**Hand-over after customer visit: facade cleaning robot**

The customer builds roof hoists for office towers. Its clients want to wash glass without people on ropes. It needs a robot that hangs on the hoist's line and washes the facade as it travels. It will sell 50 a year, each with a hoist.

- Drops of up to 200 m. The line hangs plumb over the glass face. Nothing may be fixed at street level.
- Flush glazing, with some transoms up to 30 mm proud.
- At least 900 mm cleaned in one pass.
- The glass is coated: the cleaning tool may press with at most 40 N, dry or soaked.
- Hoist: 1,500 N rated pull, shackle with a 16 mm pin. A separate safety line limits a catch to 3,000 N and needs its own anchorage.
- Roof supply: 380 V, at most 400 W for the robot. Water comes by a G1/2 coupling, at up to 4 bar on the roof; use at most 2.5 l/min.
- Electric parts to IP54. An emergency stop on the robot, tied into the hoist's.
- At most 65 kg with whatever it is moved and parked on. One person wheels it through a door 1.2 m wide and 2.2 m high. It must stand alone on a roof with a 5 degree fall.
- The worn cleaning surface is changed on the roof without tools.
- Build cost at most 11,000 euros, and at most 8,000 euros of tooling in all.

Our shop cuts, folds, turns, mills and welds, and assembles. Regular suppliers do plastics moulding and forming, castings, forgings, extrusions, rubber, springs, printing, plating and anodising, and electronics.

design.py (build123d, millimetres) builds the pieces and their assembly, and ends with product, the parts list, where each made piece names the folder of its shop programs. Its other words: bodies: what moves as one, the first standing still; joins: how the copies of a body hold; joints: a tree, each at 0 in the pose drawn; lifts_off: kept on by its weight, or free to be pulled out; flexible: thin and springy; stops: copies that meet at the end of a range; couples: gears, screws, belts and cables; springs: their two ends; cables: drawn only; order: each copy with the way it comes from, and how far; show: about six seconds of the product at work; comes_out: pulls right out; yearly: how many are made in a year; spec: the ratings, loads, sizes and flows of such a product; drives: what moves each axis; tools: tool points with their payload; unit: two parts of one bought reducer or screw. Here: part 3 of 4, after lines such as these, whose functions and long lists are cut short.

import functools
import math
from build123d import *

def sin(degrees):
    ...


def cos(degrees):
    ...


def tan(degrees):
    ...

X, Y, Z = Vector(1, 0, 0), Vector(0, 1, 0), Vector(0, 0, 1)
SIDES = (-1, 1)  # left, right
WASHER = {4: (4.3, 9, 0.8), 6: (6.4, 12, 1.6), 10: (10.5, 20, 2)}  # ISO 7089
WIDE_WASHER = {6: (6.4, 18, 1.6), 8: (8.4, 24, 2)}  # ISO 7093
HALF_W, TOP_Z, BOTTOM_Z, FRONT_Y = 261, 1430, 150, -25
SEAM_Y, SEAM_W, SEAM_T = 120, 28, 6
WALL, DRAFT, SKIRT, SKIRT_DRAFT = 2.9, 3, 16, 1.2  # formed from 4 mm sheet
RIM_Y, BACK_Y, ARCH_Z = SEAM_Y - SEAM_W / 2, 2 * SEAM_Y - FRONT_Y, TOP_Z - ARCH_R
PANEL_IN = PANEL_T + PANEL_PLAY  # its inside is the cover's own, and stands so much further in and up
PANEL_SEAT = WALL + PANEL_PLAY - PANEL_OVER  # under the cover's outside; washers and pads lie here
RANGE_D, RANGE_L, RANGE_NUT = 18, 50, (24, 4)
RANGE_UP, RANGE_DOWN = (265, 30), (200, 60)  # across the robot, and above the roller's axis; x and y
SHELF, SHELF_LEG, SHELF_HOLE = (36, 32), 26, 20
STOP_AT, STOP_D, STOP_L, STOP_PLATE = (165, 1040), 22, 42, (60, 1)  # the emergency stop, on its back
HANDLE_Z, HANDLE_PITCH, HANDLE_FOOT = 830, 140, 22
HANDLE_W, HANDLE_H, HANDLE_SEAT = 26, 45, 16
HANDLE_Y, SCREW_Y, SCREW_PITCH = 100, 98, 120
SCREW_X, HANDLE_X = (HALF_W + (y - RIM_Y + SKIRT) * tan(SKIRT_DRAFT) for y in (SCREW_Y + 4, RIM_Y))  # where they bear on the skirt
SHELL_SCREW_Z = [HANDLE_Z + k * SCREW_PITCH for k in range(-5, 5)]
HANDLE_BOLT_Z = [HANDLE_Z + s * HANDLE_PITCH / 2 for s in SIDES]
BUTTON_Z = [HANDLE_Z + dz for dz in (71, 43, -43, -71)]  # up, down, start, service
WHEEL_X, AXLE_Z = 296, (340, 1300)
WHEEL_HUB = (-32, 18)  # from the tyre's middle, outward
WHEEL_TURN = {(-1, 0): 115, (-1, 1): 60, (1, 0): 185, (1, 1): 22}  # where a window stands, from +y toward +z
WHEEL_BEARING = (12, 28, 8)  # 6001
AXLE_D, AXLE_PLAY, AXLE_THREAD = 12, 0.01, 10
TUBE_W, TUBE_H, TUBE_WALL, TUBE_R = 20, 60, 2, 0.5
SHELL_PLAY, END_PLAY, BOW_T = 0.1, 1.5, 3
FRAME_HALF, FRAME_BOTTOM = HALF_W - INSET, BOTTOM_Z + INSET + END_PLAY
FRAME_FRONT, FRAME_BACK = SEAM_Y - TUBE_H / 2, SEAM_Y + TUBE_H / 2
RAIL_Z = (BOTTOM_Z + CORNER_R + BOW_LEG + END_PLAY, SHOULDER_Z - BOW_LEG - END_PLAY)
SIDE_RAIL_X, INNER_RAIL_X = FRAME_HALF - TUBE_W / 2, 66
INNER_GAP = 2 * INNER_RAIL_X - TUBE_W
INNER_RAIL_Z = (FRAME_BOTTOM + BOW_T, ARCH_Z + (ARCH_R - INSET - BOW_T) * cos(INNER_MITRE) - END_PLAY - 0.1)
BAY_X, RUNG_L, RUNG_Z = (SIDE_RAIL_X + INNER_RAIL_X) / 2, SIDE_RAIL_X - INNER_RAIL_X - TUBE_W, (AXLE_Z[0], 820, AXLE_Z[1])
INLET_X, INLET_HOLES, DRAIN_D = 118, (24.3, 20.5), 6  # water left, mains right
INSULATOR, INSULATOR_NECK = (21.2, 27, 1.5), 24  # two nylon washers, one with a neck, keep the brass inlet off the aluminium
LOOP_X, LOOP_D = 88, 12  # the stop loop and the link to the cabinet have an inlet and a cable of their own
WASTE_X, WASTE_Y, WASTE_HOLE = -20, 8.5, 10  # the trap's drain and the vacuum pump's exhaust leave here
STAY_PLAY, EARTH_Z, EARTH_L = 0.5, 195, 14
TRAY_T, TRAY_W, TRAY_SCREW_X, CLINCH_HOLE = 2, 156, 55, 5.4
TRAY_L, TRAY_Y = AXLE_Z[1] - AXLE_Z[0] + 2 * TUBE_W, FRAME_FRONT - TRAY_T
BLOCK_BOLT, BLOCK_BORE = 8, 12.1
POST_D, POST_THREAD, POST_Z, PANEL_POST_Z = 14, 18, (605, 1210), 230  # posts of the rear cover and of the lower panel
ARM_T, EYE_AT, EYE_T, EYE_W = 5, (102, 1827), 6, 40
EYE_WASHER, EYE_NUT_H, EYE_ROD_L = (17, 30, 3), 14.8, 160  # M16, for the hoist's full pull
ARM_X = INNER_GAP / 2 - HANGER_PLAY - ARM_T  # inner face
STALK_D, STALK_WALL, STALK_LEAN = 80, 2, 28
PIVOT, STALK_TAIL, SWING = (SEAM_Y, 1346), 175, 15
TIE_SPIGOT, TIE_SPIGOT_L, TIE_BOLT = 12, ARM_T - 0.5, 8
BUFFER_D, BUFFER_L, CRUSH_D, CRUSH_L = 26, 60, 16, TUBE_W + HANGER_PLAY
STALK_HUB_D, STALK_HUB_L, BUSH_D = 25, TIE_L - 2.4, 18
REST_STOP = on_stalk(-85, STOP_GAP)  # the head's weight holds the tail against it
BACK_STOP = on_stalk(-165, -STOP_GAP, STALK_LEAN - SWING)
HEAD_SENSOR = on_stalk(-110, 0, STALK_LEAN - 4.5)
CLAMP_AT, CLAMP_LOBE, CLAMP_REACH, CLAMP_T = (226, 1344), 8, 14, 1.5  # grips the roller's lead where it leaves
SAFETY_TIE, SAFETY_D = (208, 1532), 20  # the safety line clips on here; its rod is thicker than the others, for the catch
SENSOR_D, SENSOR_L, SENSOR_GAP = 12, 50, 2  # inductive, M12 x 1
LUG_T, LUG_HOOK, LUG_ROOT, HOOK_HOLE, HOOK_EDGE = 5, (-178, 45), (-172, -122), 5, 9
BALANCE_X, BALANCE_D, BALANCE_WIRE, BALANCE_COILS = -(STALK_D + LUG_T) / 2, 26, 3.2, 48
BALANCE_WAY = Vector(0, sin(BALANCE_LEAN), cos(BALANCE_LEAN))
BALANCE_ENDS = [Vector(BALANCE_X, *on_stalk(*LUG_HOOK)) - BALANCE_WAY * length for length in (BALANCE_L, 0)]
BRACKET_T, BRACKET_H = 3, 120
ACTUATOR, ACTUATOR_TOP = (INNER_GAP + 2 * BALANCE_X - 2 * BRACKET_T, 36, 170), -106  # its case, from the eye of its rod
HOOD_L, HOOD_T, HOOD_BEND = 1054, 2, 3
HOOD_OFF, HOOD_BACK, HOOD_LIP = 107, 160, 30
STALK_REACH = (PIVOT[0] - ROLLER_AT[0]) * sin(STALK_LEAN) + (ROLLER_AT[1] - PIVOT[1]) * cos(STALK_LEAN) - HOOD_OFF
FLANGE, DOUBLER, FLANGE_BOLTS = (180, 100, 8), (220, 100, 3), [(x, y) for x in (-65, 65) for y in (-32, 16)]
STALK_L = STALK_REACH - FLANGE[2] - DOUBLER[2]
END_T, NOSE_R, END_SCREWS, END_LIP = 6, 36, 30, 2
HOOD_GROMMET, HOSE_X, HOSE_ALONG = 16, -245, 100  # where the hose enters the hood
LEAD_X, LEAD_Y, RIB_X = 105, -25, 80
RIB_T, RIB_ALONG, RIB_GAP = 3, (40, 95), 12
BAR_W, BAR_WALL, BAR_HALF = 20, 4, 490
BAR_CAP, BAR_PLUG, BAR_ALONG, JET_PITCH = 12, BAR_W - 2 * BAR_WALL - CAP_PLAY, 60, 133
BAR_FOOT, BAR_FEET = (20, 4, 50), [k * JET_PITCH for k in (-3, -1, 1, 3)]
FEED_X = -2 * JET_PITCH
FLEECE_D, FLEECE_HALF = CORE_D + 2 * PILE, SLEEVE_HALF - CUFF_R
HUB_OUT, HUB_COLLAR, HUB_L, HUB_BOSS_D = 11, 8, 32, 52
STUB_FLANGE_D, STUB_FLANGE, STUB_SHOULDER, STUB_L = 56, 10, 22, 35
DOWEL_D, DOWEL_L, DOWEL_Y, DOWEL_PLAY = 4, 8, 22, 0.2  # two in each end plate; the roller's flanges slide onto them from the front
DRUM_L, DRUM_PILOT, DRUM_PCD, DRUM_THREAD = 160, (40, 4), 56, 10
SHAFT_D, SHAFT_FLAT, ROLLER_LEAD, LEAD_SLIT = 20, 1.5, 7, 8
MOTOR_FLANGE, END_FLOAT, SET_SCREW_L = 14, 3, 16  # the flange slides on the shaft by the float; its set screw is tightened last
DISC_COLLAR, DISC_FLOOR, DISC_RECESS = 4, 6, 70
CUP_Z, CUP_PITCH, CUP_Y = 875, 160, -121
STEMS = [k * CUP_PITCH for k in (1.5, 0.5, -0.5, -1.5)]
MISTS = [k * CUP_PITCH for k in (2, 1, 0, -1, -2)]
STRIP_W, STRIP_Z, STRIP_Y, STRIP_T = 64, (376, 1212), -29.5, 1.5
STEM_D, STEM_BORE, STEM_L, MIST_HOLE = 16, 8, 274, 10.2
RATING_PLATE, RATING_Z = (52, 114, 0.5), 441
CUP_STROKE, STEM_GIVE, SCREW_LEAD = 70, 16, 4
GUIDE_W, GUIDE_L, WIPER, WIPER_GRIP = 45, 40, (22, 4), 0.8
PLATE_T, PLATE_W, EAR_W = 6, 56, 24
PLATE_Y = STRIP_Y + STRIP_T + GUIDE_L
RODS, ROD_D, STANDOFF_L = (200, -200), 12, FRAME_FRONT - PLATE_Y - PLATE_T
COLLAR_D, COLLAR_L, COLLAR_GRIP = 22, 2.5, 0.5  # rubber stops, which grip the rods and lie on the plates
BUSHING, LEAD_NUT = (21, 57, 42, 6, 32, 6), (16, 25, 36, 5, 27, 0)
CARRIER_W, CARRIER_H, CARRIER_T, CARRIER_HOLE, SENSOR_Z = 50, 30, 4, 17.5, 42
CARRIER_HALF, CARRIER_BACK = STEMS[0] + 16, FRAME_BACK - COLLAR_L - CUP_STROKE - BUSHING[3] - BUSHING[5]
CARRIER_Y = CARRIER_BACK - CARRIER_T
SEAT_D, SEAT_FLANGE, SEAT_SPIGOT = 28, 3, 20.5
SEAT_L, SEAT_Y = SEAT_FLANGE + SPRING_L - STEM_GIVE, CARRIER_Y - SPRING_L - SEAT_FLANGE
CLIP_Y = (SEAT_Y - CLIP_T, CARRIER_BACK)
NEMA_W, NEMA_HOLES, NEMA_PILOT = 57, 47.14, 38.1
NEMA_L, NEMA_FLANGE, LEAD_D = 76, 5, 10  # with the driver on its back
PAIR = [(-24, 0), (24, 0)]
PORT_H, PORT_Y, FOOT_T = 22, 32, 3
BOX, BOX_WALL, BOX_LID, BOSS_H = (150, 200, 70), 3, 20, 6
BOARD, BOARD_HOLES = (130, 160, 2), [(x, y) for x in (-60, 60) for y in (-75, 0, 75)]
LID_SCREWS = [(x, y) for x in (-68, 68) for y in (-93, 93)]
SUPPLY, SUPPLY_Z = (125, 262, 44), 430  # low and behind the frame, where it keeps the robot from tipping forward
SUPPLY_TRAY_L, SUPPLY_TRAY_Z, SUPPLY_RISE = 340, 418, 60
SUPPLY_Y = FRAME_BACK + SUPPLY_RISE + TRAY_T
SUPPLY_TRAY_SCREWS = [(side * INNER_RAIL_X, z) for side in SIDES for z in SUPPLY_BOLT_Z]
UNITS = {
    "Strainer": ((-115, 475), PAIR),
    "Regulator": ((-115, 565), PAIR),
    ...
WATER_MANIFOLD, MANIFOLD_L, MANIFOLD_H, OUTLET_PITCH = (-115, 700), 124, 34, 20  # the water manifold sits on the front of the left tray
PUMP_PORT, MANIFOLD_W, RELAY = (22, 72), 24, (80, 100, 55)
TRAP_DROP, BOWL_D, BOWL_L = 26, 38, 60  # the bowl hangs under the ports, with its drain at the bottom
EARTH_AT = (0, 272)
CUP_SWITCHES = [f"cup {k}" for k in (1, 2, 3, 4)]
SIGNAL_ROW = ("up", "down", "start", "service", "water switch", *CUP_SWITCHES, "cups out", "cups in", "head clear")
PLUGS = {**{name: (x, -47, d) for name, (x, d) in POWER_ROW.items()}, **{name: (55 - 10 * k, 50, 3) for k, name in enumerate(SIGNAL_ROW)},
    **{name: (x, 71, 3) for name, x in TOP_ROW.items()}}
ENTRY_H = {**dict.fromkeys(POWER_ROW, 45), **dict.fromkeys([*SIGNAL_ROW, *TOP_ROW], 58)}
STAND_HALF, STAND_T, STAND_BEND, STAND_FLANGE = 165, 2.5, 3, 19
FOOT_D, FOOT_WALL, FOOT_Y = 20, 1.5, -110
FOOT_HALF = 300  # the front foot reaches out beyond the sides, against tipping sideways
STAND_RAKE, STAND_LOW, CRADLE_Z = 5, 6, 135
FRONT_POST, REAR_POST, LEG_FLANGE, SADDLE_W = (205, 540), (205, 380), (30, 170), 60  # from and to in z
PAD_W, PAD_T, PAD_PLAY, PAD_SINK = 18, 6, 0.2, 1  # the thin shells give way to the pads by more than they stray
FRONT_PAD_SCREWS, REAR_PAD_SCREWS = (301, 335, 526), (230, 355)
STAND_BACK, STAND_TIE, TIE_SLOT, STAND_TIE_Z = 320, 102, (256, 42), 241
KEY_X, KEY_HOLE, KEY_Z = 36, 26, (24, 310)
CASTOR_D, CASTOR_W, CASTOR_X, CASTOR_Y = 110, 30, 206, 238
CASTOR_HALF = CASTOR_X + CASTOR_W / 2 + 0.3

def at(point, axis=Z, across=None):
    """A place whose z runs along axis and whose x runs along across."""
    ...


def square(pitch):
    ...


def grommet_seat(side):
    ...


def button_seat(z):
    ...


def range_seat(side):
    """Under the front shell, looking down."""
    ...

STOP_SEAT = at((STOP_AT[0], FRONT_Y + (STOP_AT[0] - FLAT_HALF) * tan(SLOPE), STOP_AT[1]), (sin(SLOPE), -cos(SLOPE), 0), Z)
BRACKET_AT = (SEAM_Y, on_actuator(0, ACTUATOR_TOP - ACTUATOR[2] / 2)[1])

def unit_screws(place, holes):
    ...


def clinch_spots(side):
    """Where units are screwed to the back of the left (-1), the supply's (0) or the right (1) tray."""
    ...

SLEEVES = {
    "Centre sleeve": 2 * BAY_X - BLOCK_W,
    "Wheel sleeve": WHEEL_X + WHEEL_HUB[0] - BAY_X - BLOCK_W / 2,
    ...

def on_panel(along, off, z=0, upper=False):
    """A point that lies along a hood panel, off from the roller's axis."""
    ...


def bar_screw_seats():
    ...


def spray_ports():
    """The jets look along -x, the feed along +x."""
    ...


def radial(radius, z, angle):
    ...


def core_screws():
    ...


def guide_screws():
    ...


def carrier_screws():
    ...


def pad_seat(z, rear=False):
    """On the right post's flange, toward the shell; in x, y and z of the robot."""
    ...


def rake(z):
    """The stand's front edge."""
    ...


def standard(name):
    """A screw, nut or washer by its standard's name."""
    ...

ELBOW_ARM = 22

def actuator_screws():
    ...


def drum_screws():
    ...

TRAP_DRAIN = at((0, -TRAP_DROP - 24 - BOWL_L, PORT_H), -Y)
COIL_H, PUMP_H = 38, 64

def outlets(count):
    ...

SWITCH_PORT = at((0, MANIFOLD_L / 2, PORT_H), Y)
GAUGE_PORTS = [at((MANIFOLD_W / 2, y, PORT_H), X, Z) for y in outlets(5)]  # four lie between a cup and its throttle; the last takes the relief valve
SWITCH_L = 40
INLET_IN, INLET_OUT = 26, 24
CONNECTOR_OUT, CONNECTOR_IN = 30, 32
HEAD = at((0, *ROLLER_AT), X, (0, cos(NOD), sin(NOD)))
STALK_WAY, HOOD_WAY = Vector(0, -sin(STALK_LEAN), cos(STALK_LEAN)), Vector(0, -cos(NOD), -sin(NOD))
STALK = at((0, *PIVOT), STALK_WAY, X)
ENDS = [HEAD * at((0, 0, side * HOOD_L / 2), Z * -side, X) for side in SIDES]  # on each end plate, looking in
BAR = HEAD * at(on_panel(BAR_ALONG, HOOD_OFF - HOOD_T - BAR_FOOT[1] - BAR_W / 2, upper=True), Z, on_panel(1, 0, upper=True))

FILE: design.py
DRUM, ACTUATOR_AT = ENDS[1] * Pos(0, 0, MOTOR_FLANGE + END_FLOAT), at(BALANCE_ENDS[0], BALANCE_WAY, X)
REAR_COVER = at((0, 2 * SEAM_Y, 0), Z, -X)
WHEELS = [at((side * WHEEL_X, 0, AXLE_Z[k]), X * side, (0, cos(turn), sin(turn))) for (side, k), turn in WHEEL_TURN.items()]
CASTORS = [at((side * CASTOR_X, CASTOR_Y, CASTOR_D / 2), X * side) for side in SIDES]
CORNERS = [(side * BAY_X, z) for side in SIDES for z in AXLE_Z]
POSTS, PANEL_POSTS = ([(side * INNER_RAIL_X, z) for side in SIDES for z in zs] for zs in (POST_Z, [PANEL_POST_Z]))
EARS = [(side * INNER_RAIL_X, dz) for side in SIDES for dz in RODS]
SHELL_SIDES = [(side, z) for side in SIDES for z in SHELL_SCREW_Z]
REAR_PLATE_Y = FRAME_BACK + PLATE_T
MIST_RISE, STEM_RISE, FEED_RISE = 29, 12, 14


def lift(z):
    return Pos(0, 0, z)


def flip(z):
    return at((0, 0, z), -Z, X)


def behind(x, y, z):
    """Looking out of the robot's back, with y up."""
    return at((x, y, z), Y, -X)


def ahead(x, y, z):
    """Looking at the wall, with y up."""
    return at((x, y, z), -Y, X)


def tray_back(x, z):
    """The side trays lie on the frame's front, the supply's on its back."""
    return behind(x, FRAME_FRONT if abs(x) > INNER_RAIL_X else SUPPLY_Y, z)


def on_tray(name):
    return tray_back(*UNITS[name][0])


def pad_place(side, z, rear):
    point, normal = pad_seat(z, rear)
    normal = Vector(side * normal.X, normal.Y, 0)
    return at((side * point.X, point.Y, z), normal, Z.cross(normal))


PAD_SCREWS = [pad_place(side, z, rear) for side in SIDES for rear, zs in ((False, FRONT_PAD_SCREWS), (True, REAR_PAD_SCREWS)) for z in zs]
BOX_AT = on_tray("Control box")
WATER_AT = at((WATER_MANIFOLD[0], TRAY_Y, WATER_MANIFOLD[1]), -Y, -X)  # its main port is on top
RAIL_BOLTS = [at((side * (INNER_RAIL_X + TUBE_W / 2), *spot), X * side) for side in SIDES for spot in (PIVOT, BACK_STOP)]
TIE_BOLTS = [at((side * (ARM_X + ARM_T), *spot), X * side) for side in SIDES for spot in (REST_STOP, SAFETY_TIE)]
HANDLE_BOLTS = [at((side * HANDLE_X, HANDLE_Y, z), X * side) for side in SIDES for z in HANDLE_BOLT_Z]
EYE_SIDES = [at((0, *EYE_AT), X * side) for side in SIDES]
AXLE_ENDS = [place * lift(WHEEL_HUB[1]) for place in WHEELS] + [place * lift(CASTOR_HALF - CASTOR_X) for place in CASTORS]
WHEEL_SEATS = [place * seat for place in WHEELS for seat in (flip(WHEEL_HUB[0] + WHEEL_BEARING[2]), lift(WHEEL_HUB[1] - WHEEL_BEARING[2]))]
ROD_ENDS = [place(0, y, CUP_Z + dz) for place, y in ((ahead, PLATE_Y), (behind, REAR_PLATE_Y)) for dz in RODS]
EARTHS = [tray_back(*EARTH_AT), behind(INNER_RAIL_X, FRAME_BACK + EARTH_L, EARTH_Z)]
COLLARS = [behind(0, y, CUP_Z + dz) for y in (PLATE_Y + PLATE_T, FRAME_BACK - COLLAR_L) for dz in RODS]
BLOCK_BOLTS = [(x + s * BLOCK_BOLT, z) for x, z in CORNERS for s in SIDES]
CLAMP = at((-ARM_X, *CLAMP_AT), X, Y)
CONNECTOR = HEAD * at((HOOD_BACK, LEAD_Y, LEAD_X), X)
COVER_SEATS = [behind(x, BACK_Y, z) for x, z in POSTS] + [behind(x, BACK_Y - PANEL_SEAT, z) for x, z in PANEL_POSTS]
SHELVES = [HEAD * at((HOOD_BACK + HOOD_BEND + HOOD_T, RANGE_UP[1], side * RANGE_UP[0]), -Y, X) for side in SIDES]
RANGE_SEATS = [(shelf * Pos(SHELF_HOLE, 0, 0) * flip(0), HOOD_T) for shelf in SHELVES] + [(range_seat(side), WALL) for side in SIDES]
BAR_SCREWS = [HEAD * place for place in bar_screw_seats()]

PLACES = {
    "Left stand side": [at((-STAND_HALF, 0, 0), X, Y)],
    "Right stand side": [at((STAND_HALF, 0, 0), X, Y)],
    "Stand tie": [at((0, *rake(STAND_TIE_Z)), (0, cos(STAND_RAKE), -sin(STAND_RAKE)), X), ahead(0, STAND_BACK, REAR_POST[0] - STAND_TIE / 2)],
    "Heel": [at((-STAND_T / 2, 0, 0), X, Y)],
    "Front foot": [at((-FOOT_HALF, FOOT_Y, FOOT_D / 2), X)],
    "Foot tube": [at((-STAND_HALF, SEAM_Y, KEY_Z[0]), X)],
    "Key post": [Pos(KEY_X, SEAM_Y, KEY_Z[0])],
    "Stand axle": [at((0, CASTOR_Y, CASTOR_D / 2), X)],
    "Stand sleeve": [at((side * STAND_HALF, CASTOR_Y, CASTOR_D / 2), X * side) for side in SIDES],
    "Stand wheel": CASTORS,
    "Stand tyre": CASTORS,
    "Front pad": [pad_place(side, FRONT_POST[0], False) for side in SIDES],
    "Rear pad": [pad_place(side, REAR_POST[0], True) for side in SIDES],
    "Pad screw": [place * lift(PAD_T - PAD_SINK) for place in PAD_SCREWS],
    "Pad nut": [place * flip(-STAND_T) for place in PAD_SCREWS],
    "Left rail": [at((-SIDE_RAIL_X, SEAM_Y, RAIL_Z[0]), Z, -X)],
    "Right rail": [Pos(SIDE_RAIL_X, SEAM_Y, RAIL_Z[0])],
    "Left inner rail": [at((-INNER_RAIL_X, SEAM_Y, INNER_RAIL_Z[0]), Z, -X)],
    "Right inner rail": [Pos(INNER_RAIL_X, SEAM_Y, INNER_RAIL_Z[0])],
    "Rung": [at((side * BAY_X, SEAM_Y, z), X, -Z) for side in SIDES for z in RUNG_Z],
    "Centre rung": [at((0, SEAM_Y, RUNG_Z[0]), X, -Z)],
    "Cover stay": [at((side * BAY_X, FRAME_BACK, RUNG_Z[0]), Y, X * side) for side in SIDES],
    "Trim bracket": [at((-INNER_GAP / 2, *BRACKET_AT), X, Y)],
    "Earth boss": [behind(INNER_RAIL_X, FRAME_BACK, EARTH_Z)],
    "Crush sleeve": [place * lift(-CRUSH_L) for place in RAIL_BOLTS],
    "Long sleeve": [behind(x, FRAME_FRONT, z) for x, z in BLOCK_BOLTS + POSTS + SUPPLY_TRAY_SCREWS + [(x, CUP_Z + dz) for x, dz in EARS]
        + PANEL_POSTS],
    "Top bow": [at((side * FRAME_HALF, SEAM_Y, RAIL_Z[1]), Y * -side, Z) for side in SIDES],
    "Bottom bow": [Pos(0, SEAM_Y, FRAME_BOTTOM)],
    "Left seam strip": [at((-FRAME_HALF - SEAM_T, SEAM_Y, HANDLE_Z), Y, Z)],
    "Right seam strip": [at((FRAME_HALF + SEAM_T, SEAM_Y, HANDLE_Z), -Y, Z)],
    "Front shell": [Pos()],
    "Rear cover": [REAR_COVER],
    "Lower panel": [REAR_COVER * Pos(0, PANEL_IN, PANEL_IN)],
    "Stop plate": [REAR_COVER * STOP_SEAT],
    "Stop button": [REAR_COVER * STOP_SEAT * lift(STOP_PLATE[1])],
    "Stop button nut": [REAR_COVER * STOP_SEAT * flip(-WALL)],
    "Shell screw": [at((side * SCREW_X, SCREW_Y, z), X * side) for side, z in SHELL_SIDES],
    "Cover post": [behind(x, FRAME_BACK, z) for x, z in POSTS],
    "Panel post": [behind(x, FRAME_BACK, z) for x, z in PANEL_POSTS],
    "Post washer": [ahead(x, FRAME_FRONT, z) for x, z in POSTS + PANEL_POSTS],
    "Post screw": [ahead(x, FRAME_FRONT - WASHER[6][2], z) for x, z in POSTS + PANEL_POSTS],
    "Cover washer": COVER_SEATS,
    "Cover screw": [place * lift(WASHER[6][2]) for place in COVER_SEATS],
    "Handle": [at((side * HANDLE_X, HANDLE_Y, HANDLE_Z), X * side, Z) for side in SIDES],
    "Handle screw": [place * lift(HANDLE_SEAT) for place in HANDLE_BOLTS],
    "Handle sleeve": [place * flip(FRAME_HALF - HANDLE_X) for place in HANDLE_BOLTS],
    "Handle washer": [place * flip(FRAME_HALF - HANDLE_X - TUBE_W) for place in HANDLE_BOLTS],
    "Handle nut": [place * flip(FRAME_HALF - HANDLE_X - TUBE_W - WASHER[6][2]) for place in HANDLE_BOLTS],
    "Button": [button_seat(z) for z in BUTTON_Z],
    "Button nut": [button_seat(z) * at((0, 0, -WALL), -Z, Y) for z in BUTTON_Z],
    "Range sensor": [place for place, _ in RANGE_SEATS],
    "Range sensor nut": [place * flip(-t) for place, t in RANGE_SEATS],
    "Hose grommet": [grommet_seat(-1)],
    "Blind grommet": [grommet_seat(1)],
    "Left tray": [ahead(-BAY_X, FRAME_FRONT, RUNG_Z[1])],
    "Right tray": [ahead(BAY_X, FRAME_FRONT, RUNG_Z[1])],
    "Tray screw": [ahead(side * BAY_X + s * TRAY_SCREW_X, TRAY_Y, z) for side in SIDES for s in SIDES for z in RUNG_Z],

    "Clinch nut": [tray_back(*spot) for spot in unit_screws(WATER_MANIFOLD, PAIR)] + [ahead(x, TRAY_Y, z) for side in SIDES
        for x, z in clinch_spots(side)],
    "Supply tray": [ahead(0, SUPPLY_Y, SUPPLY_TRAY_Z)],
    "Supply tray nut": [ahead(x, SUPPLY_Y - TRAY_T, z) for x, z in clinch_spots(0)],
    "Supply tray washer": [place(x, y, z) for place, y in ((behind, FRAME_BACK + TRAY_T), (ahead, FRAME_FRONT)) for x, z in SUPPLY_TRAY_SCREWS],
    "Supply tray screw": [behind(x, FRAME_BACK + TRAY_T + WASHER[6][2], z) for x, z in SUPPLY_TRAY_SCREWS],
    "Supply tray locknut": [ahead(x, FRAME_FRONT - WASHER[6][2], z) for x, z in SUPPLY_TRAY_SCREWS],
    **{name: [on_tray(name)] for name in UNITS},
    "Unit screw": [ahead(x, TRAY_Y - FOOT_T, z) for x, z in unit_screws(WATER_MANIFOLD, PAIR)] + [tray_back(*spot) * lift(FOOT_T)
        for unit in UNITS.values() for spot in unit_screws(*unit)],
    "Water manifold": [WATER_AT],
    "Water switch": [WATER_AT * SWITCH_PORT],
    "Vacuum switch": [on_tray("Vacuum manifold") * place for place in GAUGE_PORTS[:-1]],
    "Relief valve": [on_tray("Vacuum manifold") * GAUGE_PORTS[-1]],
    # Under each lug a toothed stainless washer bites into the aluminium and keeps the copper off it; contact grease seals the joint.
    "Earth washer": [place * lift(z) for z in (0, WASHER[4][2] + 1) for place in EARTHS],
    "Earth lug": [place * lift(WASHER[4][2]) * Rot(0, 0, -90) for place in EARTHS],
    "Earth screw": [place * lift(2 * WASHER[4][2] + 1) for place in EARTHS],
    "Cable entry": [BOX_AT],
    "Control board": [BOX_AT * lift(BOX_WALL + BOSS_H)],
    "Board screw": [BOX_AT * Pos(x, y, BOX_WALL + BOSS_H + BOARD[2]) for x, y in BOARD_HOLES],
    "Box lid": [BOX_AT * lift(BOX[2])],
    "Lid screw": [BOX_AT * Pos(x, y, BOX[2] + BOX_LID) for x, y in LID_SCREWS],
    "Inlet bush": [at((-INLET_X, SEAM_Y, FRAME_BOTTOM), -Z)],
    "Inlet washer": [Pos(-INLET_X, SEAM_Y, FRAME_BOTTOM + BOW_T)],
    "Water inlet": [at((-INLET_X, SEAM_Y, FRAME_BOTTOM - INSULATOR[2]), -Z)],
    "Mains inlet": [at((INLET_X, SEAM_Y, FRAME_BOTTOM), -Z)],
    "Water inlet nut": [Pos(-INLET_X, SEAM_Y, FRAME_BOTTOM + BOW_T + INSULATOR[2])],
    "Mains inlet nut": [Pos(INLET_X, SEAM_Y, FRAME_BOTTOM + BOW_T)],
    "Waste grommet": [Pos(WASTE_X, SEAM_Y + side * WASTE_Y, FRAME_BOTTOM + BOW_T) for side in SIDES],
    "Loop inlet": [at((LOOP_X, SEAM_Y, FRAME_BOTTOM), -Z)],
    "Loop inlet nut": [at((LOOP_X, SEAM_Y, FRAME_BOTTOM + BOW_T), Z, Y)],
    "Relief eye": [at((0, SEAM_Y, FRAME_BOTTOM), -Z, X)],
    "Relief nut": [Pos(0, SEAM_Y, FRAME_BOTTOM + BOW_T)],
    "Axle block": [behind(x, 0, z) for x, z in CORNERS],
    "Block washer": [behind(x, FRAME_BACK, z) for x, z in BLOCK_BOLTS],
    "Block screw": [behind(x, FRAME_BACK + WASHER[6][2], z) for x, z in BLOCK_BOLTS],
    "Axle": [at((0, 0, z), X) for z in AXLE_Z],
    "Centre sleeve": [at((-SLEEVES["Centre sleeve"] / 2, 0, z), X) for z in AXLE_Z],
    "Wheel sleeve": [place * lift(WHEEL_HUB[0] - SLEEVES["Wheel sleeve"]) for place in WHEELS],
    "Wheel": WHEELS,
    "Tyre": WHEELS,
    "Wheel bearing inner": WHEEL_SEATS,
    "Wheel bearing outer": WHEEL_SEATS,
    "Bearing spacer": [place * lift(WHEEL_HUB[0] + WHEEL_BEARING[2]) for place in WHEELS],
    "Axle washer": AXLE_ENDS,
    "Axle nut": [place * lift(WASHER[AXLE_THREAD][2]) for place in AXLE_ENDS],
    "Hanger arm": [at((x, *PIVOT), X, Y) for x in (-ARM_X - ARM_T, ARM_X)],
    "Tie rod": [at((-ARM_X, *spot), X) for spot in (PIVOT, BACK_STOP, REST_STOP)],
    "Safety rod": [at((-ARM_X, *SAFETY_TIE), X)],
    "Buffer": [at((-BUFFER_L / 2, *spot), X) for spot in (BACK_STOP, REST_STOP)],
    "Hanger washer": RAIL_BOLTS + TIE_BOLTS,
    "Hanger bolt": [place * lift(WIDE_WASHER[TIE_BOLT][2]) for place in RAIL_BOLTS],
    "Tie bolt": [place * lift(WIDE_WASHER[TIE_BOLT][2]) for place in TIE_BOLTS],
    "Cable clamp": [CLAMP],
    "Clamp screw": [CLAMP * flip(-ARM_T)],
    "Clamp nut": [CLAMP * lift(CLAMP_T)],
    "Eye": [at((-EYE_T / 2, *EYE_AT), X, Y)],
    "Eye washer": [place * lift(z) for z in (EYE_T / 2, ARM_X + ARM_T) for place in EYE_SIDES],
    "Eye nut": [place * lift(EYE_T / 2 + EYE_WASHER[2]) for place in EYE_SIDES],
    "Eye sleeve": [place * lift(ARM_X - SLEEVES["Eye sleeve"]) for place in EYE_SIDES],
    "Eye locknut": [place * lift(ARM_X + ARM_T + EYE_WASHER[2]) for place in EYE_SIDES],
    "Eye rod": [EYE_SIDES[1] * lift(EYE_ROD_L / 2)],
    "Sensor": [at((STALK_D / 2 + SENSOR_GAP, *HEAD_SENSOR), X), ahead(0, CARRIER_Y - SENSOR_GAP, CUP_Z + SENSOR_Z),
        behind(0, CARRIER_BACK + CUP_STROKE + SENSOR_GAP, CUP_Z + SENSOR_Z)],
    "Sensor nut": [at((ARM_X + ARM_T, *HEAD_SENSOR), X, Z), *[behind(0, y, CUP_Z + SENSOR_Z) for y in (PLATE_Y + PLATE_T, REAR_PLATE_Y)]],
    "Stalk": [STALK],
    "Stalk hub": [at((-STALK_HUB_L / 2, *PIVOT), X)],
    "Tail lug": [STALK * at((BALANCE_X - LUG_T / 2, 0, 0), X, Y)],
    "Balance spring": [ACTUATOR_AT],
    "Trim actuator": [ACTUATOR_AT],
    "Trim rod": [ACTUATOR_AT],
    "Actuator screw": [ACTUATOR_AT * place * lift(BRACKET_T) for place in actuator_screws()],
    "Pivot bush": [at((side * STALK_HUB_L / 2, *PIVOT), X * side) for side in SIDES],
    "Stalk flange": [STALK * lift(STALK_L)],
    "Doubler": [STALK * lift(STALK_L + FLANGE[2])],
    "Flange screw": [STALK * at((x, y, STALK_L), -Z) for x, y in FLANGE_BOLTS],
    "Flange nut": [STALK * Pos(x, y, STALK_REACH + HOOD_T) for x, y in FLANGE_BOLTS],
    "Hood": [HEAD],
    "End plate": [end * flip(0) for end in ENDS],
    "End screw": [end * flip(0) * Pos(x, y, END_T) for end in ENDS for x, y in square(END_SCREWS)],
    "Dowel": [end * Pos(0, s * DOWEL_Y, -DOWEL_L / 2) for end in ENDS for s in SIDES],
    "Hood rib": [HEAD * lift(side * RIB_X - RIB_T / 2) for side in SIDES],
    "Spray bar": [BAR],
    "Bar cap": [BAR * flip(BAR_CAP - BAR_HALF), BAR * lift(BAR_HALF - BAR_CAP)],
    "Bar foot": [BAR * at((-BAR_W / 2, (BAR_W + BAR_FOOT[1]) / 2, x), X, Z) for x in BAR_FEET],
    "Bar screw": BAR_SCREWS,
    "Bar washer": [place * flip(-HOOD_T - BAR_FOOT[1]) for place in BAR_SCREWS],
    "Bar nut": [place * flip(-HOOD_T - BAR_FOOT[1] - WASHER[4][2]) for place in BAR_SCREWS],
    "Sensor bracket": SHELVES,
    "Jet": [BAR * place for place in spray_ports()[:-1]],
    "Feed elbow": [BAR * at((BAR_W / 2, 0, FEED_X), X, -Y)],
    "Hood grommet": [HEAD * at(on_panel(HOSE_ALONG, HOOD_OFF, HOSE_X), on_panel(0, 1))],
    "Hood connector": [CONNECTOR],
    "Connector nut": [CONNECTOR * flip(-HOOD_T)],
    "Core": [HEAD],
    "Padding": [HEAD],
    "Fleece": [HEAD],
    "Hook tape": [HEAD],
    "Fleece cuff": [HEAD * at((0, 0, side * FLEECE_HALF), Z * side, X) for side in SIDES],
    "Core screw": [HEAD * place for place in core_screws()],
    "Roller hub": [ENDS[0] * lift(HUB_OUT)],
    "Lip seal": [ENDS[0] * lift(HUB_OUT)],
    "Roller bearing inner": [ENDS[0] * lift(STUB_SHOULDER)],
    "Roller bearing outer": [ENDS[0] * lift(STUB_SHOULDER)],
    "Stub axle": [ENDS[0]],
    "Motor flange": [ENDS[1]],
    "Flange set screw": [ENDS[1] * radial(SHAFT_D / 2 - SHAFT_FLAT + SET_SCREW_L, MOTOR_FLANGE / 2, 180)],
    "Roller motor": [DRUM],
    "Roller motor shaft": [DRUM],
    "Drive disc": [DRUM * lift(DRUM_L)],
    "Disc screw": [DRUM * Pos(spot) * lift(DISC_FLOOR) for spot in drum_screws()],
    "Strip": [behind(0, STRIP_Y, CUP_Z)],
    "Rating plate": [ahead(0, STRIP_Y, RATING_Z)],
    "Strip screw": [ahead(x, STRIP_Y, CUP_Z + dz) for x, dz in guide_screws()],
    "Mist nozzle": [ahead(0, STRIP_Y, CUP_Z + dz) for dz in MISTS],
    "Mist tip": [ahead(0, STRIP_Y, CUP_Z + dz) for dz in MISTS],
    "Mist elbow": [behind(0, STRIP_Y + STRIP_T, CUP_Z + dz) for dz in MISTS],
    "Guide block": [ahead(0, STRIP_Y + STRIP_T, CUP_Z + dz) for dz in STEMS],
    "Wiper": [ahead(0, STRIP_Y + STRIP_T + WIPER[1], CUP_Z + dz) for dz in STEMS],
    "Guide sleeve": [behind(0, STRIP_Y + STRIP_T + WIPER[1], CUP_Z + dz) for dz in STEMS],
    "Cup plate": [behind(0, PLATE_Y, CUP_Z)],
    "Rear plate": [behind(0, FRAME_BACK, CUP_Z)],
    "Standoff": [behind(x, PLATE_Y + PLATE_T, CUP_Z + dz) for x, dz in EARS],
    "Guide rod": [behind(0, PLATE_Y, CUP_Z + dz) for dz in RODS],
    "Collar": COLLARS,
    "Rod washer": ROD_ENDS,
    "Plate screw": [ahead(x, PLATE_Y, CUP_Z + dz) for x, dz in EARS] + [place * lift(WIDE_WASHER[6][2]) for place in ROD_ENDS],
    "Standoff screw": [behind(x, REAR_PLATE_Y, CUP_Z + dz) for x, dz in EARS],
    "Carrier": [behind(0, CARRIER_BACK, CUP_Z)],
    "Carrier nut": [ahead(x, CARRIER_Y, CUP_Z + dz) for x, dz in carrier_screws()],
    "Linear bushing": [behind(0, CARRIER_BACK, CUP_Z + dz) for dz in RODS],
    "Lead nut": [behind(0, CARRIER_BACK, CUP_Z)],
    "Carrier screw": [behind(x, CARRIER_BACK + (BUSHING if abs(dz) > CUP_PITCH else LEAD_NUT)[3], CUP_Z + dz) for x, dz in carrier_screws()],
    "Cup motor": [behind(0, REAR_PLATE_Y, CUP_Z)],
    "Lead screw": [behind(0, REAR_PLATE_Y, CUP_Z)],
    "Motor screw": [behind(x, REAR_PLATE_Y + NEMA_FLANGE, CUP_Z + dz) for x, dz in square(NEMA_HOLES)],
    "Stem": [behind(0, CUP_Y, CUP_Z + dz) for dz in STEMS],
    "Stem clip": [behind(0, y, CUP_Z + dz) for dz in STEMS for y in CLIP_Y],
    "Spring seat": [behind(0, SEAT_Y, CUP_Z + dz) for dz in STEMS],
    "Stem spring": [behind(0, SEAT_Y + SEAT_FLANGE, CUP_Z + dz) for dz in STEMS],
    "Stem elbow": [at((0, CUP_Y + STEM_L, CUP_Z + dz), Y, X) for dz in STEMS],
    "Cup holder": [ahead(0, CUP_Y, CUP_Z + dz) for dz in STEMS],
    "Cup": [ahead(0, CUP_Y, CUP_Z + dz) for dz in STEMS],
}

STANDARD = {
    "Pad screw": "ISO10642 M4x14", "Pad nut": "ISO10511 M4", "Shell screw": "TAPPING 4.2x13", "Post screw": "ISO4762 M6x75",
    "Cover screw": "ISO7380 M6x20", "Handle screw": "ISO4762 M6x50", "Handle nut": "ISO7040 M6", "Tray screw": "TAPPING 4.2x13",
    "Clinch nut": "CLINCH M4", "Unit screw": "ISO4762 M4x8", "Earth screw": "ISO4762 M4x12", "Board screw": "ISO4762 M3x8",
    "Lid screw": "ISO4762 M4x30", "Mains inlet nut": "ISO4035 M20x1.5", "Loop inlet nut": "ISO4035 M12x1", "Block screw": "ISO4762 M6x75",
    "Axle washer": "ISO7089 M10", "Axle nut": "ISO7040 M10", "Hanger bolt": "ISO4762 M8x40", "Tie bolt": "ISO4762 M8x20",
    "Eye nut": "ISO4032 M16", "Eye locknut": "ISO7040 M16", "Eye rod": f"ROD M16x{EYE_ROD_L}", "Sensor nut": "ISO4035 M12x1",
    "Actuator screw": "ISO4762 M4x10", "Flange screw": "ISO4762 M8x20", "End screw": "ISO10642 M5x16", "Dowel": f"ISO2338 {DOWEL_D}x{DOWEL_L}",
    "Core screw": "ISO7380 M4x8", "Flange set screw": f"ISO4026 M6x{SET_SCREW_L}", "Disc screw": "ISO4762 M5x14", "Strip screw": "ISO4762 M4x50",
    "Plate screw": "ISO4762 M6x16", "Standoff screw": "ISO4762 M6x80", "Carrier screw": "ISO4762 M4x14", "Carrier nut": "CLINCH M4",
    "Motor screw": "ISO4762 M4x12", "Cover washer": "ISO7089 M6", "Handle washer": "ISO7089 M6",
    "Post washer": "ISO7089 M6", "Block washer": "ISO7089 M6", "Supply tray nut": "CLINCH M4", "Supply tray screw": "ISO4762 M6x75",
    "Supply tray washer": "ISO7089 M6", "Supply tray locknut": "ISO7040 M6", "Relief nut": "ISO7040 M8", "Connector nut": "ISO4035 M16x1.5",
    "Clamp screw": "ISO4762 M4x14", "Clamp nut": "ISO10511 M4", "Bar screw": "ISO7380 M4x16", "Bar washer": "ISO7089 M4", "Bar nut": "ISO10511 M4",
}


def placed(name, shape=None):
    shape = standard(STANDARD[name]) if shape is None else shape
    return [place * shape for place in PLACES[name]]


def copies(*names):
    """A piece's name stands for all its copies."""
    return [copy for name in names for copy in ([f"{name}-{k + 1}" for k in range(len(PLACES[name]))] if name in PLACES else [name])]


def some(name, *numbers):
    return [f"{name}-{n}" for n in numbers]


def place_of(copy):
    name, _, number = copy.rpartition("-")
    return PLACES[name][int(number) - 1]


def on_side(side, *names):
    return [copy for copy in copies(*names) if place_of(copy).position.X * side > 0]


def point(place, x=0, y=0, z=0):
    return (place * Pos(x, y, z)).position


def numbers(vector):
    return [round(v, 4) for v in Vector(vector)]


# ---------------------------------------------------------------- hoses and cables


def route(d, finish, *legs):
    """Each leg is a body and the corners that the cable passes on it; a corner's radius is its fourth number, or a little over three diameters."""
    corners = [(leg[0], Vector(*tuple(corner)[:3]), (*corner, 3.2 * d)[3]) for leg in legs for corner in leg[1:]]
    spots = [corner for _, corner, _ in corners]
    ways = [(b - a).normalized() for a, b in zip(spots, spots[1:])]
    through = [(corners[0][0], spots[0], ways[0])]
    for (body, corner, radius), before, after in zip(corners[1:-1], ways, ways[1:]):
        cut = radius * tan(before.get_angle(after) / 2)
        through += [(body, corner - before * cut, before), (body, corner + after * cut, after)] if cut > 1 else [(body, corner, after)]
    through.append((corners[-1][0], spots[-1], ways[-1]))
    return {"d": d, "finish": finish, "through": [[body, numbers(spot), numbers(way)] for body, spot, way in through]}


def lead(plug, *corners, lane=(205, 880), beyond=()):
    """From its plug on the board, out through the box's entry, back to a lane (y, z) behind the frame, and on by its corners."""
    x, y, d = PLUGS[plug]
    turn = point(BOX_AT, x, y, ENTRY_H[plug])
    start = [point(BOX_AT, x, y, BOX_WALL + BOSS_H + BOARD[2] + 7), turn, (turn.X, turn.Y, lane[1]), (turn.X, *lane)]
    return route(d, "black rubber", ("chassis", *start, *corners), *beyond)


def hose(d, *corners):
    return route(d, "blue plastic", ("chassis", *corners))


def mouth(name, end, out=0):
    """The upper (1) or lower (-1) port of an in-line unit."""
    return point(on_tray(name), 0, end * (PORT_Y + out), PORT_H)


def pump_mouth(name, side, out=0):
    return point(on_tray(name), -side * PUMP_PORT[0], PUMP_PORT[1] + out, PORT_H)


def unit_lead(plug, name, height, *corners, lane):
    end = point(on_tray(name), 0, 20 * ("pump" in name), height)
    return lead(plug, *corners, (end.X, lane[0], end.Z), end, lane=lane)


def mist_hose(k):
    outlet, z = point(WATER_AT, 0, outlets(6)[4 - k], MANIFOLD_H + 10), CUP_Z + MISTS[k]
    end = point(PLACES["Mist elbow"][k], ELBOW_ARM, 0, MIST_RISE)
    between = [] if abs(z - outlet.Z) < 60 else [(outlet.X + 8 * (2 - k), end.Y + 8 * (2 - k) * (k < 2), z)]
    return hose(6, outlet, (outlet.X, end.Y + 7 * (2 - k) * (k < 2), outlet.Z), *between, (end.X - 30, end.Y, z), end)


def stem_hose(k):
    outlet = point(on_tray("Vacuum manifold"), 0, outlets(5)[k], MANIFOLD_H + 10)
    end = point(PLACES["Stem elbow"][k], ELBOW_ARM, 0, STEM_RISE)
    turn = Vector(outlet.X, 236 - 8 * k, outlet.Z)
    return {"d": 6, "finish": "clear", "through": [["chassis", numbers(outlet), numbers(Y)], ["chassis", numbers(outlet + Y * 30), numbers(Y)],
        ["chassis", numbers((turn.X - 50, turn.Y - 25, turn.Z + (end.Z - turn.Z) / 4)), numbers(Vector(-60, 0, end.Z - turn.Z).normalized())],
        [f"stem {k + 1}", numbers(end), numbers(-X)]]}


def button_lead(k):
    tail, x = point(PLACES["Button"][k], z=-36), -195 + 10 * k
    return lead(SIGNAL_ROW[k], *([(x, tail.Y, 915 - 12 * k)] if k > 1 else []), (x, tail.Y, tail.Z), tail, lane=(110, 930 - 12 * k))


def cup_switch_lead(k):
    tail, lane = point(PLACES["Vacuum switch"][k], z=SWITCH_L), (210 + 4 * k, CROSSING_Z[0])
    x = tail.X - 18 - 4 * k
    return lead(CUP_SWITCHES[k], (x, *lane), (x, lane[0], tail.Z), (x, tail.Y, tail.Z), tail, lane=lane)


def range_lead(k):
    """From a sensor on the hood, along its back to the connector's outer plug."""
    x, z = HOOD_BACK + HOOD_BEND + HOOD_T + SHELF_HOLE, SIDES[k] * RANGE_UP[0]
    low, near = LEAD_Y - 22, LEAD_X + SIDES[k] * 30
    corners = [(low, z), (low, near), (LEAD_Y, near), (LEAD_Y, LEAD_X + SIDES[k] * 7)]
    return route(3, "black rubber", ("head", point(PLACES["Range sensor"][k], z=-RANGE_L), *[point(HEAD, x, *corner) for corner in corners]))


def below_lead(k):
    """Through the left tray's window, and down its front to a sensor in the shell's bottom."""
    name, seat, x, y = ("below left", "below right")[k], PLACES["Range sensor"][2 + k], -228 + 5 * k, 78
    turn, z = point(seat, z=-RANGE_L - 40), 858 - 5 * k
    return lead(name, (x, y, z), (x, y, 295), (turn.X - 25 * k, y, 295 - 25 * (1 - k)), turn, point(seat, z=-RANGE_L), lane=(y, z))


def waste_hose(start, x, y, side):
    """Out of a port, back and down behind the frame, and through the bottom bow."""
    turn, low, out = start[-1], EARTH_Z + 17, (WASTE_X, SEAM_Y + side * WASTE_Y)
    return route(6, "clear", ("chassis", *start, (turn.X, y, turn.Z), (x, y, 440), (x, y, low), (WASTE_X, y, low), (*out, low), (*out, BOTTOM_Z - 10)))


CROSSING_Z = (837, 936)  # where cables cross behind the frame, between the cup motor and the stems
HOSE_SEAT, HOSE_GROMMET = PLACES["Hose grommet"][0], PLACES["Hood grommet"][0]
FEED, MAINS_IN, WATER_IN = PLACES["Feed elbow"][0], Vector(INLET_X, SEAM_Y, FRAME_BOTTOM + INLET_IN), point(PLACES["Water inlet"][0], z=-INLET_IN)
SUPPLY_IN, SUPPLY_OUT = (point(on_tray("Power supply"), 22 * end, end * SUPPLY[1] / 2, PORT_H) for end in SIDES)
TAILS = [point(place, z=SENSOR_L) for place in PLACES["Sensor"]]
SWITCH_TAIL, LOOP_IN = point(PLACES["Water switch"][0], z=SWITCH_L), point(PLACES["Loop inlet"][0], z=-INLET_IN)
STOP_BUTTON, RELAY_Y, DRAIN = PLACES["Stop button"][0], FRAME_FRONT + RELAY[2], point(on_tray("Trap") * TRAP_DRAIN)
TRAP_IN, TRAP_OUT = (point(on_tray("Trap"), s * PORT_Y, -TRAP_DROP, PORT_H) for s in SIDES)
VACUUM_MAIN, TRIM_END = point(on_tray("Vacuum manifold"), 0, -MANIFOLD_L / 2 - 10, PORT_H), (ACTUATOR[1] - ACTUATOR[0] / 2, ACTUATOR_TOP - 60)
BLUE_OUTLET, WATER_FEED = point(WATER_AT, 0, outlets(6)[5], MANIFOLD_H + 10), point(WATER_AT, 0, -MANIFOLD_L / 2 - 10, PORT_H)
VENT_OUTLET = point(on_tray("Vacuum manifold"), 0, outlets(5)[4], MANIFOLD_H + 10)
TRAY_EARTH, FRAME_EARTH = (point(place, 0, -18, 3) for place in PLACES["Earth lug"])
# where the roller's lead leaves the cover, and runs along the end plate
LEAD_OUT, LEAD_BACK, END_GAP = -ARM_X + ROLLER_LEAD / 2 + CLAMP_T, CLAMP_AT[0] + CLAMP_REACH, (HOOD_L - MOTOR_FLANGE) / 2

# Rails: 380 V from the roof cabinet (isolator, 6 A fuses, residual current device) by the mains inlet to the power supply; an earth lead each to
#   the supply's tray and to the frame. 24 V, 20 A from the supply, its 0 V earthed, to the board, fused there at 15 A; 5 V, 1 A from the board's
#   converter for processor, link and tilt sensor.
# Stop: the cabinet's own safety relay, on the cabinet's own 24 V, enables the hoist. The stop buttons of the rear cover, the cabinet and its pendant
#   lie in both its channels; the robot's is only two bare contacts, on four cores of the loop cable. Three more cores let the cabinet close the
#   robot's safety relay, which cuts the 24 V bus and nothing else. Reset and start are given at the cabinet or the pendant.
# Link: the last three cores are an RS-485 line to the board. It carries start and the sensors' state, and the buttons' up and down. If it is silent
#   for 150 ms the hoist stops; the cabinet's key switch then winds the robot in at creep speed, with or without power on board.
# On the bus, each by its own fuse and cable: roller motor (10 A; own commutation and thermal cut-out, limited to 8 A, speed input and Hall output;
#   2 x 1.5 and 4 x 0.25 mm2, with the two upper range sensors in series), cup motor (3 A; own closed-loop driver, 1.5 A; step, direction, enable,
#   alarm), trim actuator (2 A; own controller, 0.4 A; set point and position), water pump (3 A; 2 A) and water valve (2 A; 0.3 A), on MOSFETs.
# Ahead of the relay, so that the cups keep their hold in a stop: vacuum pump (2 A; 1.25 A) and vent valve (2 A; 0.3 A, open without power), on MOSFETs.
# Inputs, each by its own cable: four buttons, water switch, a vacuum switch for each cup, the two lower range sensors, and the sensors for cups out,
#   cups in and head clear. A range sensor that sees something within 0.8 m, the head pushed past its working place, fewer than three cups holding
#   or a broken lead stops the travel. The hoist has its own switches for both ends of the line, for slack line and for overload.
# Every 200 mm a tie holds each cable and hose to the frame or the hood; the ties are left out
CABLES = [
    route(8, "black rubber", ("chassis", MAINS_IN, MAINS_IN + Z * 35, (INLET_X, SUPPLY_IN.Y, 258), SUPPLY_IN - Z * 41, SUPPLY_IN)),
    route(3, "green plastic", ("chassis", MAINS_IN + X * 6, MAINS_IN + X * 6 + Z * 35, (INLET_X + 15, SUPPLY_Y + 10, TRAY_EARTH.Z),
        (50, SUPPLY_Y + 10, TRAY_EARTH.Z), TRAY_EARTH + X * 14, TRAY_EARTH)),
    route(3, "green plastic", ("chassis", MAINS_IN - X * 6, MAINS_IN - X * 6 + Z * 25, (INLET_X - 6, FRAME_EARTH.Y, FRAME_EARTH.Z), FRAME_EARTH)),
    lead("supply", (-100, 242, 631), SUPPLY_OUT + Z * 70, SUPPLY_OUT, lane=(242, 895)),
    lead("safety relay", (-60, 226, CROSSING_Z[1]), (135, 226, CROSSING_Z[1]), (135, RELAY_Y, CROSSING_Z[1]), lane=(226, 900)),
    lead("link", (LOOP_X - 6, 203, 908), (LOOP_X - 6, 203, 225), (LOOP_X - 5, SEAM_Y, 225), LOOP_IN - X * 5, lane=(203, 908)),
    route(5, "yellow plastic", ("chassis", point(STOP_BUTTON, z=-STOP_L), point(STOP_BUTTON, z=-STOP_L - 19), (-150, 196, 985),
        (-100, 236, CROSSING_Z[1]), (178, 236, CROSSING_Z[1]), (178, RELAY_Y, CROSSING_Z[1]))),
    route(7, "yellow plastic", ("chassis", (BAY_X, RELAY_Y, 870), (BAY_X, 195, 870), (LOOP_X, 195, 780), (LOOP_X, 195, 235), (LOOP_X, SEAM_Y, 235),
        LOOP_IN)),
    lead("roller", (-81, 212, 965), (-81, 226, 1280), (LEAD_OUT, LEAD_BACK + 4, 1315), (LEAD_OUT, LEAD_BACK, 1335), (LEAD_OUT, LEAD_BACK, 1368, 60),
        (LEAD_OUT, 270, 1420, 150), (LEAD_OUT, 270, 1520, 28), (-15, 190, 1480, 110), lane=(212, 912),
        beyond=[("head", (15, 105, 1492, 50), (*point(CONNECTOR, z=CONNECTOR_OUT + 45), 30), point(CONNECTOR, z=CONNECTOR_OUT))]),
    route(ROLLER_LEAD, "black rubber", ("head", point(CONNECTOR, z=-CONNECTOR_IN), point(CONNECTOR, z=-CONNECTOR_IN - 34),
        point(HEAD, HOOD_BACK - 10, 0, 260), point(HEAD, HOOD_BACK - 10, 0, END_GAP), point(HEAD, SHAFT_D / 2, 0, END_GAP))),
    lead("cup motor", (-NEMA_W / 2, 222, CUP_Z), lane=(222, CUP_Z)),
    lead("head trim", point(ACTUATOR_AT, 0, TRIM_END[0] + 34, TRIM_END[1]), point(ACTUATOR_AT, 0, *TRIM_END), lane=(232, 845)),
    unit_lead("water pump", "Water pump", PUMP_H, lane=(200, 860)),
    unit_lead("water valve", "Water valve", MANIFOLD_H + COIL_H, lane=(210, 860)),
    unit_lead("vacuum pump", "Vacuum pump", PUMP_H, (123, 229, CROSSING_Z[0]), lane=(229, CROSSING_Z[0])),
    unit_lead("vent valve", "Vent valve", MANIFOLD_H + COIL_H, (200, 236, CROSSING_Z[0]), lane=(236, CROSSING_Z[0])),
    *[button_lead(k) for k in range(4)],
    lead("water switch", (-185, 170, 620), (-185, SWITCH_TAIL.Y, 620), (-185, SWITCH_TAIL.Y, 570), SWITCH_TAIL - Z * 28, SWITCH_TAIL, lane=(170, 870)),
    *[cup_switch_lead(k) for k in range(4)],
    *[wire(k) for wire in (range_lead, below_lead) for k in range(2)],
    lead("cups out", (0, -4, TAILS[1].Z), TAILS[1], lane=(-4, TAILS[1].Z)),
    lead("cups in", (0, 224, TAILS[2].Z), TAILS[2], lane=(224, TAILS[2].Z)),
    lead("head clear", (TAILS[0].X + 25, 222, 927), TAILS[0] + X * 25, TAILS[0], lane=(222, 927)),
    # Water: inlet, strainer, regulator, valve, pump, manifold, then the strip's nozzles and the spray bar; polyamide tube for 25 bar
    hose(8, WATER_IN, WATER_IN + Z * 60, (-115, 162, 300), (-115, 162, 365), mouth("Strainer", -1, 25), mouth("Strainer", -1)),
    hose(8, mouth("Strainer", 1), mouth("Regulator", -1)),
    hose(8, mouth("Regulator", 1), mouth("Water valve", -1)),
    hose(8, mouth("Water valve", 1), mouth("Water valve", 1, 40), pump_mouth("Water pump", 1, 175), pump_mouth("Water pump", 1)),
    hose(8, pump_mouth("Water pump", -1), pump_mouth("Water pump", -1, 120), (-200, WATER_FEED.Y, 740), (-200, WATER_FEED.Y, WATER_FEED.Z + 40),
        WATER_FEED + Z * 40, WATER_FEED),
    *[mist_hose(k) for k in range(5)],
    route(8, "blue plastic", ("chassis", BLUE_OUTLET, (BLUE_OUTLET.X, 11, BLUE_OUTLET.Z), (-140, 30, 840), (-128, 45, 1240), point(HOSE_SEAT, z=-60),
        (*point(HOSE_SEAT, z=60), 90)),
          ("head", (*point(HOSE_GROMMET, z=32), 45), point(HOSE_GROMMET, z=-35), point(FEED, ELBOW_ARM + 25, 0, FEED_RISE),
              point(FEED, ELBOW_ARM, 0, FEED_RISE))),
    # Air: stems, manifold, trap, pump. The pump runs all through the wash and passes the water that the lips let in; the relief valve
    # keeps the vacuum at 5 kPa. The vent valve lets the cups go, and then the trap drains.
    *[stem_hose(k) for k in range(4)],
    route(6, "clear", ("chassis", VACUUM_MAIN, (VACUUM_MAIN.X, TRAP_IN.Y, TRAP_IN.Z), TRAP_IN)),
    route(6, "clear", ("chassis", TRAP_OUT, TRAP_OUT - X * 21, TRAP_OUT - X * 21 - Z * 50, pump_mouth("Vacuum pump", -1, 35),
        pump_mouth("Vacuum pump", -1))),
    route(6, "clear", ("chassis", VENT_OUTLET, VENT_OUTLET + Y * 40, (210, VENT_OUTLET.Y + 40, 610), mouth("Vent valve", 1, 35),
        mouth("Vent valve", 1))),
    waste_hose([DRAIN, DRAIN - Z * 21], 100, 170, 1),
    waste_hose([pump_mouth("Vacuum pump", 1), pump_mouth("Vacuum pump", 1, 21)], 110, 180, -1),
]


# ---------------------------------------------------------------- order of assembly


def put(names, way=None, travel=40):
    return {"put": copies(*names) if isinstance(names, list) else copies(names), **({"from": numbers(way), "travel": travel} if way else {})}


def fit(names, travel=40, sense=1):
    """Each copy comes in along its own z; those that come the same way go in together."""
    ways = {}
    for copy in copies(*names) if isinstance(names, list) else copies(names):
        place = place_of(copy)
        ways.setdefault(tuple(numbers((point(place, z=1) - point(place)) * sense)), []).append(copy)
    return [put(group, way, travel) for way, group in ways.items()]


def into_hood(name):
    """In at the hood's mouth, under the spray bar, and onto its screw."""
    seat = place_of(f"{name}-1")
    return {"put": copies(name), "path": [numbers((point(seat, z=1) - point(seat)) * 2 * BAR_W), numbers(HOOD_WAY * 200)]}


def group(name, *steps):
    return {"group": name, "steps": list(steps)}


def wheel_steps(k):
    out = point(WHEELS[k - 1], z=1) - point(WHEELS[k - 1])
    rings = lambda n: some("Wheel bearing inner", n) + some("Wheel bearing outer", n)
    return [group(f"wheel {k}", put(some("Wheel", k) + some("Tyre", k)), put(rings(2 * k - 1), -out), put(some("Bearing spacer", k), out, 60),
        put(rings(2 * k), out)), put(f"@wheel {k}", out, 80)]


def tray_steps(side, name):
    mine = lambda *names: on_side(side, *names)
    return [group(name, put(name), *fit(mine("Clinch nut"), 10)), put(f"@{name}", -Y)]


STAND_STEPS = [
    put("Left stand side"), put("Stand tie", X), put("Heel", -Z), put("Right stand side", X), put("Front foot", X, 480), put("Foot tube", X, 340), put("Key post", Z),
    put("Stand axle", X, 480),
    *fit(["Front pad", "Rear pad"], 20), *fit("Pad screw", 20), *fit("Pad nut", 15), *fit("Stand sleeve", 80),
        *fit(["Stand wheel", "Stand tyre"], 60),
    *fit(some("Axle washer", 5, 6)), *fit(some("Axle nut", 5, 6)),
]
FRAME_STEPS = [
    put("Bottom bow"), put(["Left inner rail", "Right inner rail"], Z), put("Centre rung", Y, 70), put("Rung", Y, 70),
    put(["Left rail", "Right rail"], Y, 70), put("Top bow", Z), put(["Cover stay", "Earth boss"], Y), put("Trim bracket", X),
    *fit("Handle sleeve", 30, -1), *fit("Long sleeve", 70, -1),
]

HANGER_STEPS = [
    group("spray bar", put("Spray bar"), *fit("Bar cap", 20), put("Bar foot", point(BAR, y=1) - point(BAR), 10), *fit("Jet", 15),
        *fit("Feed elbow", 15)),
    *[group(f"end plate {k}", put(some("End plate", k)), *fit(some("Dowel", 2 * k - 1, 2 * k), 10)) for k in (1, 2)],
    group("hood", put("Hood"), *fit("Flange nut", 10), put("Hood rib", HOOD_WAY, 150), put("@end plate 1", -X), put("@end plate 2", X),
        put("Sensor bracket", -HOOD_WAY), put(["@spray bar"], HOOD_WAY, 150), *fit("Bar screw", 20), into_hood("Bar washer"), into_hood("Bar nut"),
        *fit("Hood grommet", 15), *fit("Hood connector"), *fit("Connector nut"), *fit(some("Range sensor", 1, 2), 55),
        *fit(some("Range sensor nut", 1, 2), 50)),
    group("stalk", put("Stalk"), put("Stalk hub", X, 100), put("Tail lug", -X), put("Stalk flange", STALK_WAY), *fit("Pivot bush", 25),
        put("Tie rod-1", X, 120), put("Doubler", STALK_WAY), put("@hood", STALK_WAY), *fit("Flange screw", 25)),
    group("back stop", put("Tie rod-2"), put("Buffer-1", X, 95)),
    group("rest stop", put("Tie rod-3"), put("Buffer-2", X, 95)),
    group("eye", put("Eye rod"), put("Eye", X, 90), *fit(some("Eye washer", 1, 2), 90), *fit("Eye nut", 90), *fit("Eye sleeve", 70)),
    group("hanger", put("Hanger arm-1"), put(["@stalk"], X), put(["@back stop"], X), put(["@rest stop"], X), put("Safety rod", X), put("@eye", X),
        put("Hanger arm-2", X), *fit(some("Hanger washer", 5, 6, 7, 8), 15), *fit("Tie bolt", 25), *fit(some("Eye washer", 3, 4), 25),
        *fit("Eye locknut")),
    put("@hanger", Z, 300), *fit("Crush sleeve", 30), *fit(some("Hanger washer", 1, 2, 3, 4), 15), *fit("Hanger bolt", 50),
    *fit("Cable clamp", 15), *fit("Clamp screw", 20), *fit("Clamp nut", 15),
]
TRAY_STEPS = [
    *tray_steps(-1, "Left tray"), *tray_steps(1, "Right tray"), *fit("Tray screw", 20), put("Axle block", -Y), *fit("Block washer", 120),
    *fit("Block screw", 190), put("Centre sleeve", -Y),
    put(["Cover post", "Panel post"], Y), *fit("Post washer", 10), *fit("Post screw", 80), *fit("Relief eye", 20), *fit("Relief nut"),
    *fit("Waste grommet", 15), *fit("Loop inlet"), *fit("Loop inlet nut"), *fit("Inlet bush", 10), *fit(["Water inlet", "Mains inlet"]),
    *fit("Inlet washer"), *fit(["Water inlet nut", "Mains inlet nut"]),
    group("supply tray", put("Supply tray"), *fit("Supply tray nut", 10)), put("@supply tray", Y), *fit("Supply tray washer", 10),
    *fit("Supply tray screw", 80), *fit("Supply tray locknut", 15),
    group("water manifold", put("Water manifold"), *fit("Water switch", 15)), put("@water manifold", -Y),
    group("control box", put("Control box"), put("Cable entry", -Z, 15), put("Control board", Y, 80), *fit("Board screw", 70)),
    put("@control box", Y, 80), put([name for name in UNITS if name != "Control box"], Y, 80), *fit("Unit screw", 90),
    *fit(["Vacuum switch", "Relief valve"], 15),
    *fit(some("Earth washer", 1, 2), 10), *fit("Earth lug"), *fit(some("Earth washer", 3, 4), 10), *fit("Earth screw", 20),
    *fit("Sensor-1", 30), *fit("Sensor nut-1", 50),
]
# The bushings' and the lead nut's screws are tightened once the carrier is on its rods, and the rear plate finds its place on them.
CUP_STEPS = [
    group("strip", put("Strip"), *fit("Rating plate", 10), *fit(["Mist nozzle", "Mist tip"], 15), *fit("Mist elbow", 15)),
    *[group(f"guide {k}", put(some("Guide block", k)), put(some("Guide sleeve", k), Y, 45), put(some("Wiper", k), -Y, 10)) for k in (1, 2, 3, 4)],
    group("carrier", put("Carrier"), *fit("Carrier nut", 35), *fit(["Linear bushing", "Lead nut"], 50)),
    group("cup unit", put("Cup plate"), put(["Standoff", "Guide rod"], Y), *fit(some("Rod washer", 1, 2), 10),
        *fit(some("Plate screw", *range(1, 7)), 20), put("Sensor-2", Y, 20), put("Sensor nut-2", Y, 50),
        *[put(f"@guide {k}", -Y, 15) for k in (1, 2, 3, 4)], put("@strip", -Y), *fit("Strip screw", 55), put("Stem", -Y, 200),
        put(some("Stem clip", 1, 3, 5, 7), X, 25), *fit("Spring seat", 140), *fit("Stem spring", 140), *fit(some("Collar", 1, 2), 140),
        put("@carrier", Y, 140), *fit("Carrier screw", 20), put(some("Stem clip", 2, 4, 6, 8), X, 25), *fit(some("Collar", 3, 4))),
    put("@cup unit", -Y, 100), put("Rear plate", Y), *fit(some("Rod washer", 3, 4), 10), *fit(some("Plate screw", 7, 8), 20),
    *fit("Standoff screw", 85), *fit(["Cup motor", "Lead screw"], 130), *fit("Motor screw", 75), *fit("Sensor-3", 30), *fit("Sensor nut-3", 40),
    *fit("Stem elbow", 15), put(["Trim actuator", "Trim rod"], Y, 70), *fit("Actuator screw", 15), put("Balance spring", Y, 70),
]
SHELL_STEPS = [
    put("Left seam strip", -X, 300), put("Right seam strip", X, 300),
    group("front shell", put("Front shell"), *fit("Button", 45), *fit("Button nut", 40), *fit(["Hose grommet", "Blind grommet"], 15),
        *fit(some("Range sensor", 3, 4), 55), *fit(some("Range sensor nut", 3, 4), 50)),
    put("@front shell", -Y, 330), put("Lower panel", Y, 120), *fit(some("Cover washer", 5, 6), 10), *fit(some("Cover screw", 5, 6), 25),
    *fit("Shell screw", 15), *fit("Handle"), *fit("Handle screw", 60), *fit("Handle washer", 15), *fit("Handle nut", 15), put("Axle", X, 660),
        *fit("Wheel sleeve", 160),
    *[step for k in (1, 2, 3, 4) for step in wheel_steps(k)], *fit(some("Axle washer", 1, 2, 3, 4)), *fit(some("Axle nut", 1, 2, 3, 4)),
        *fit(["Cup holder", "Cup"], 20),
]
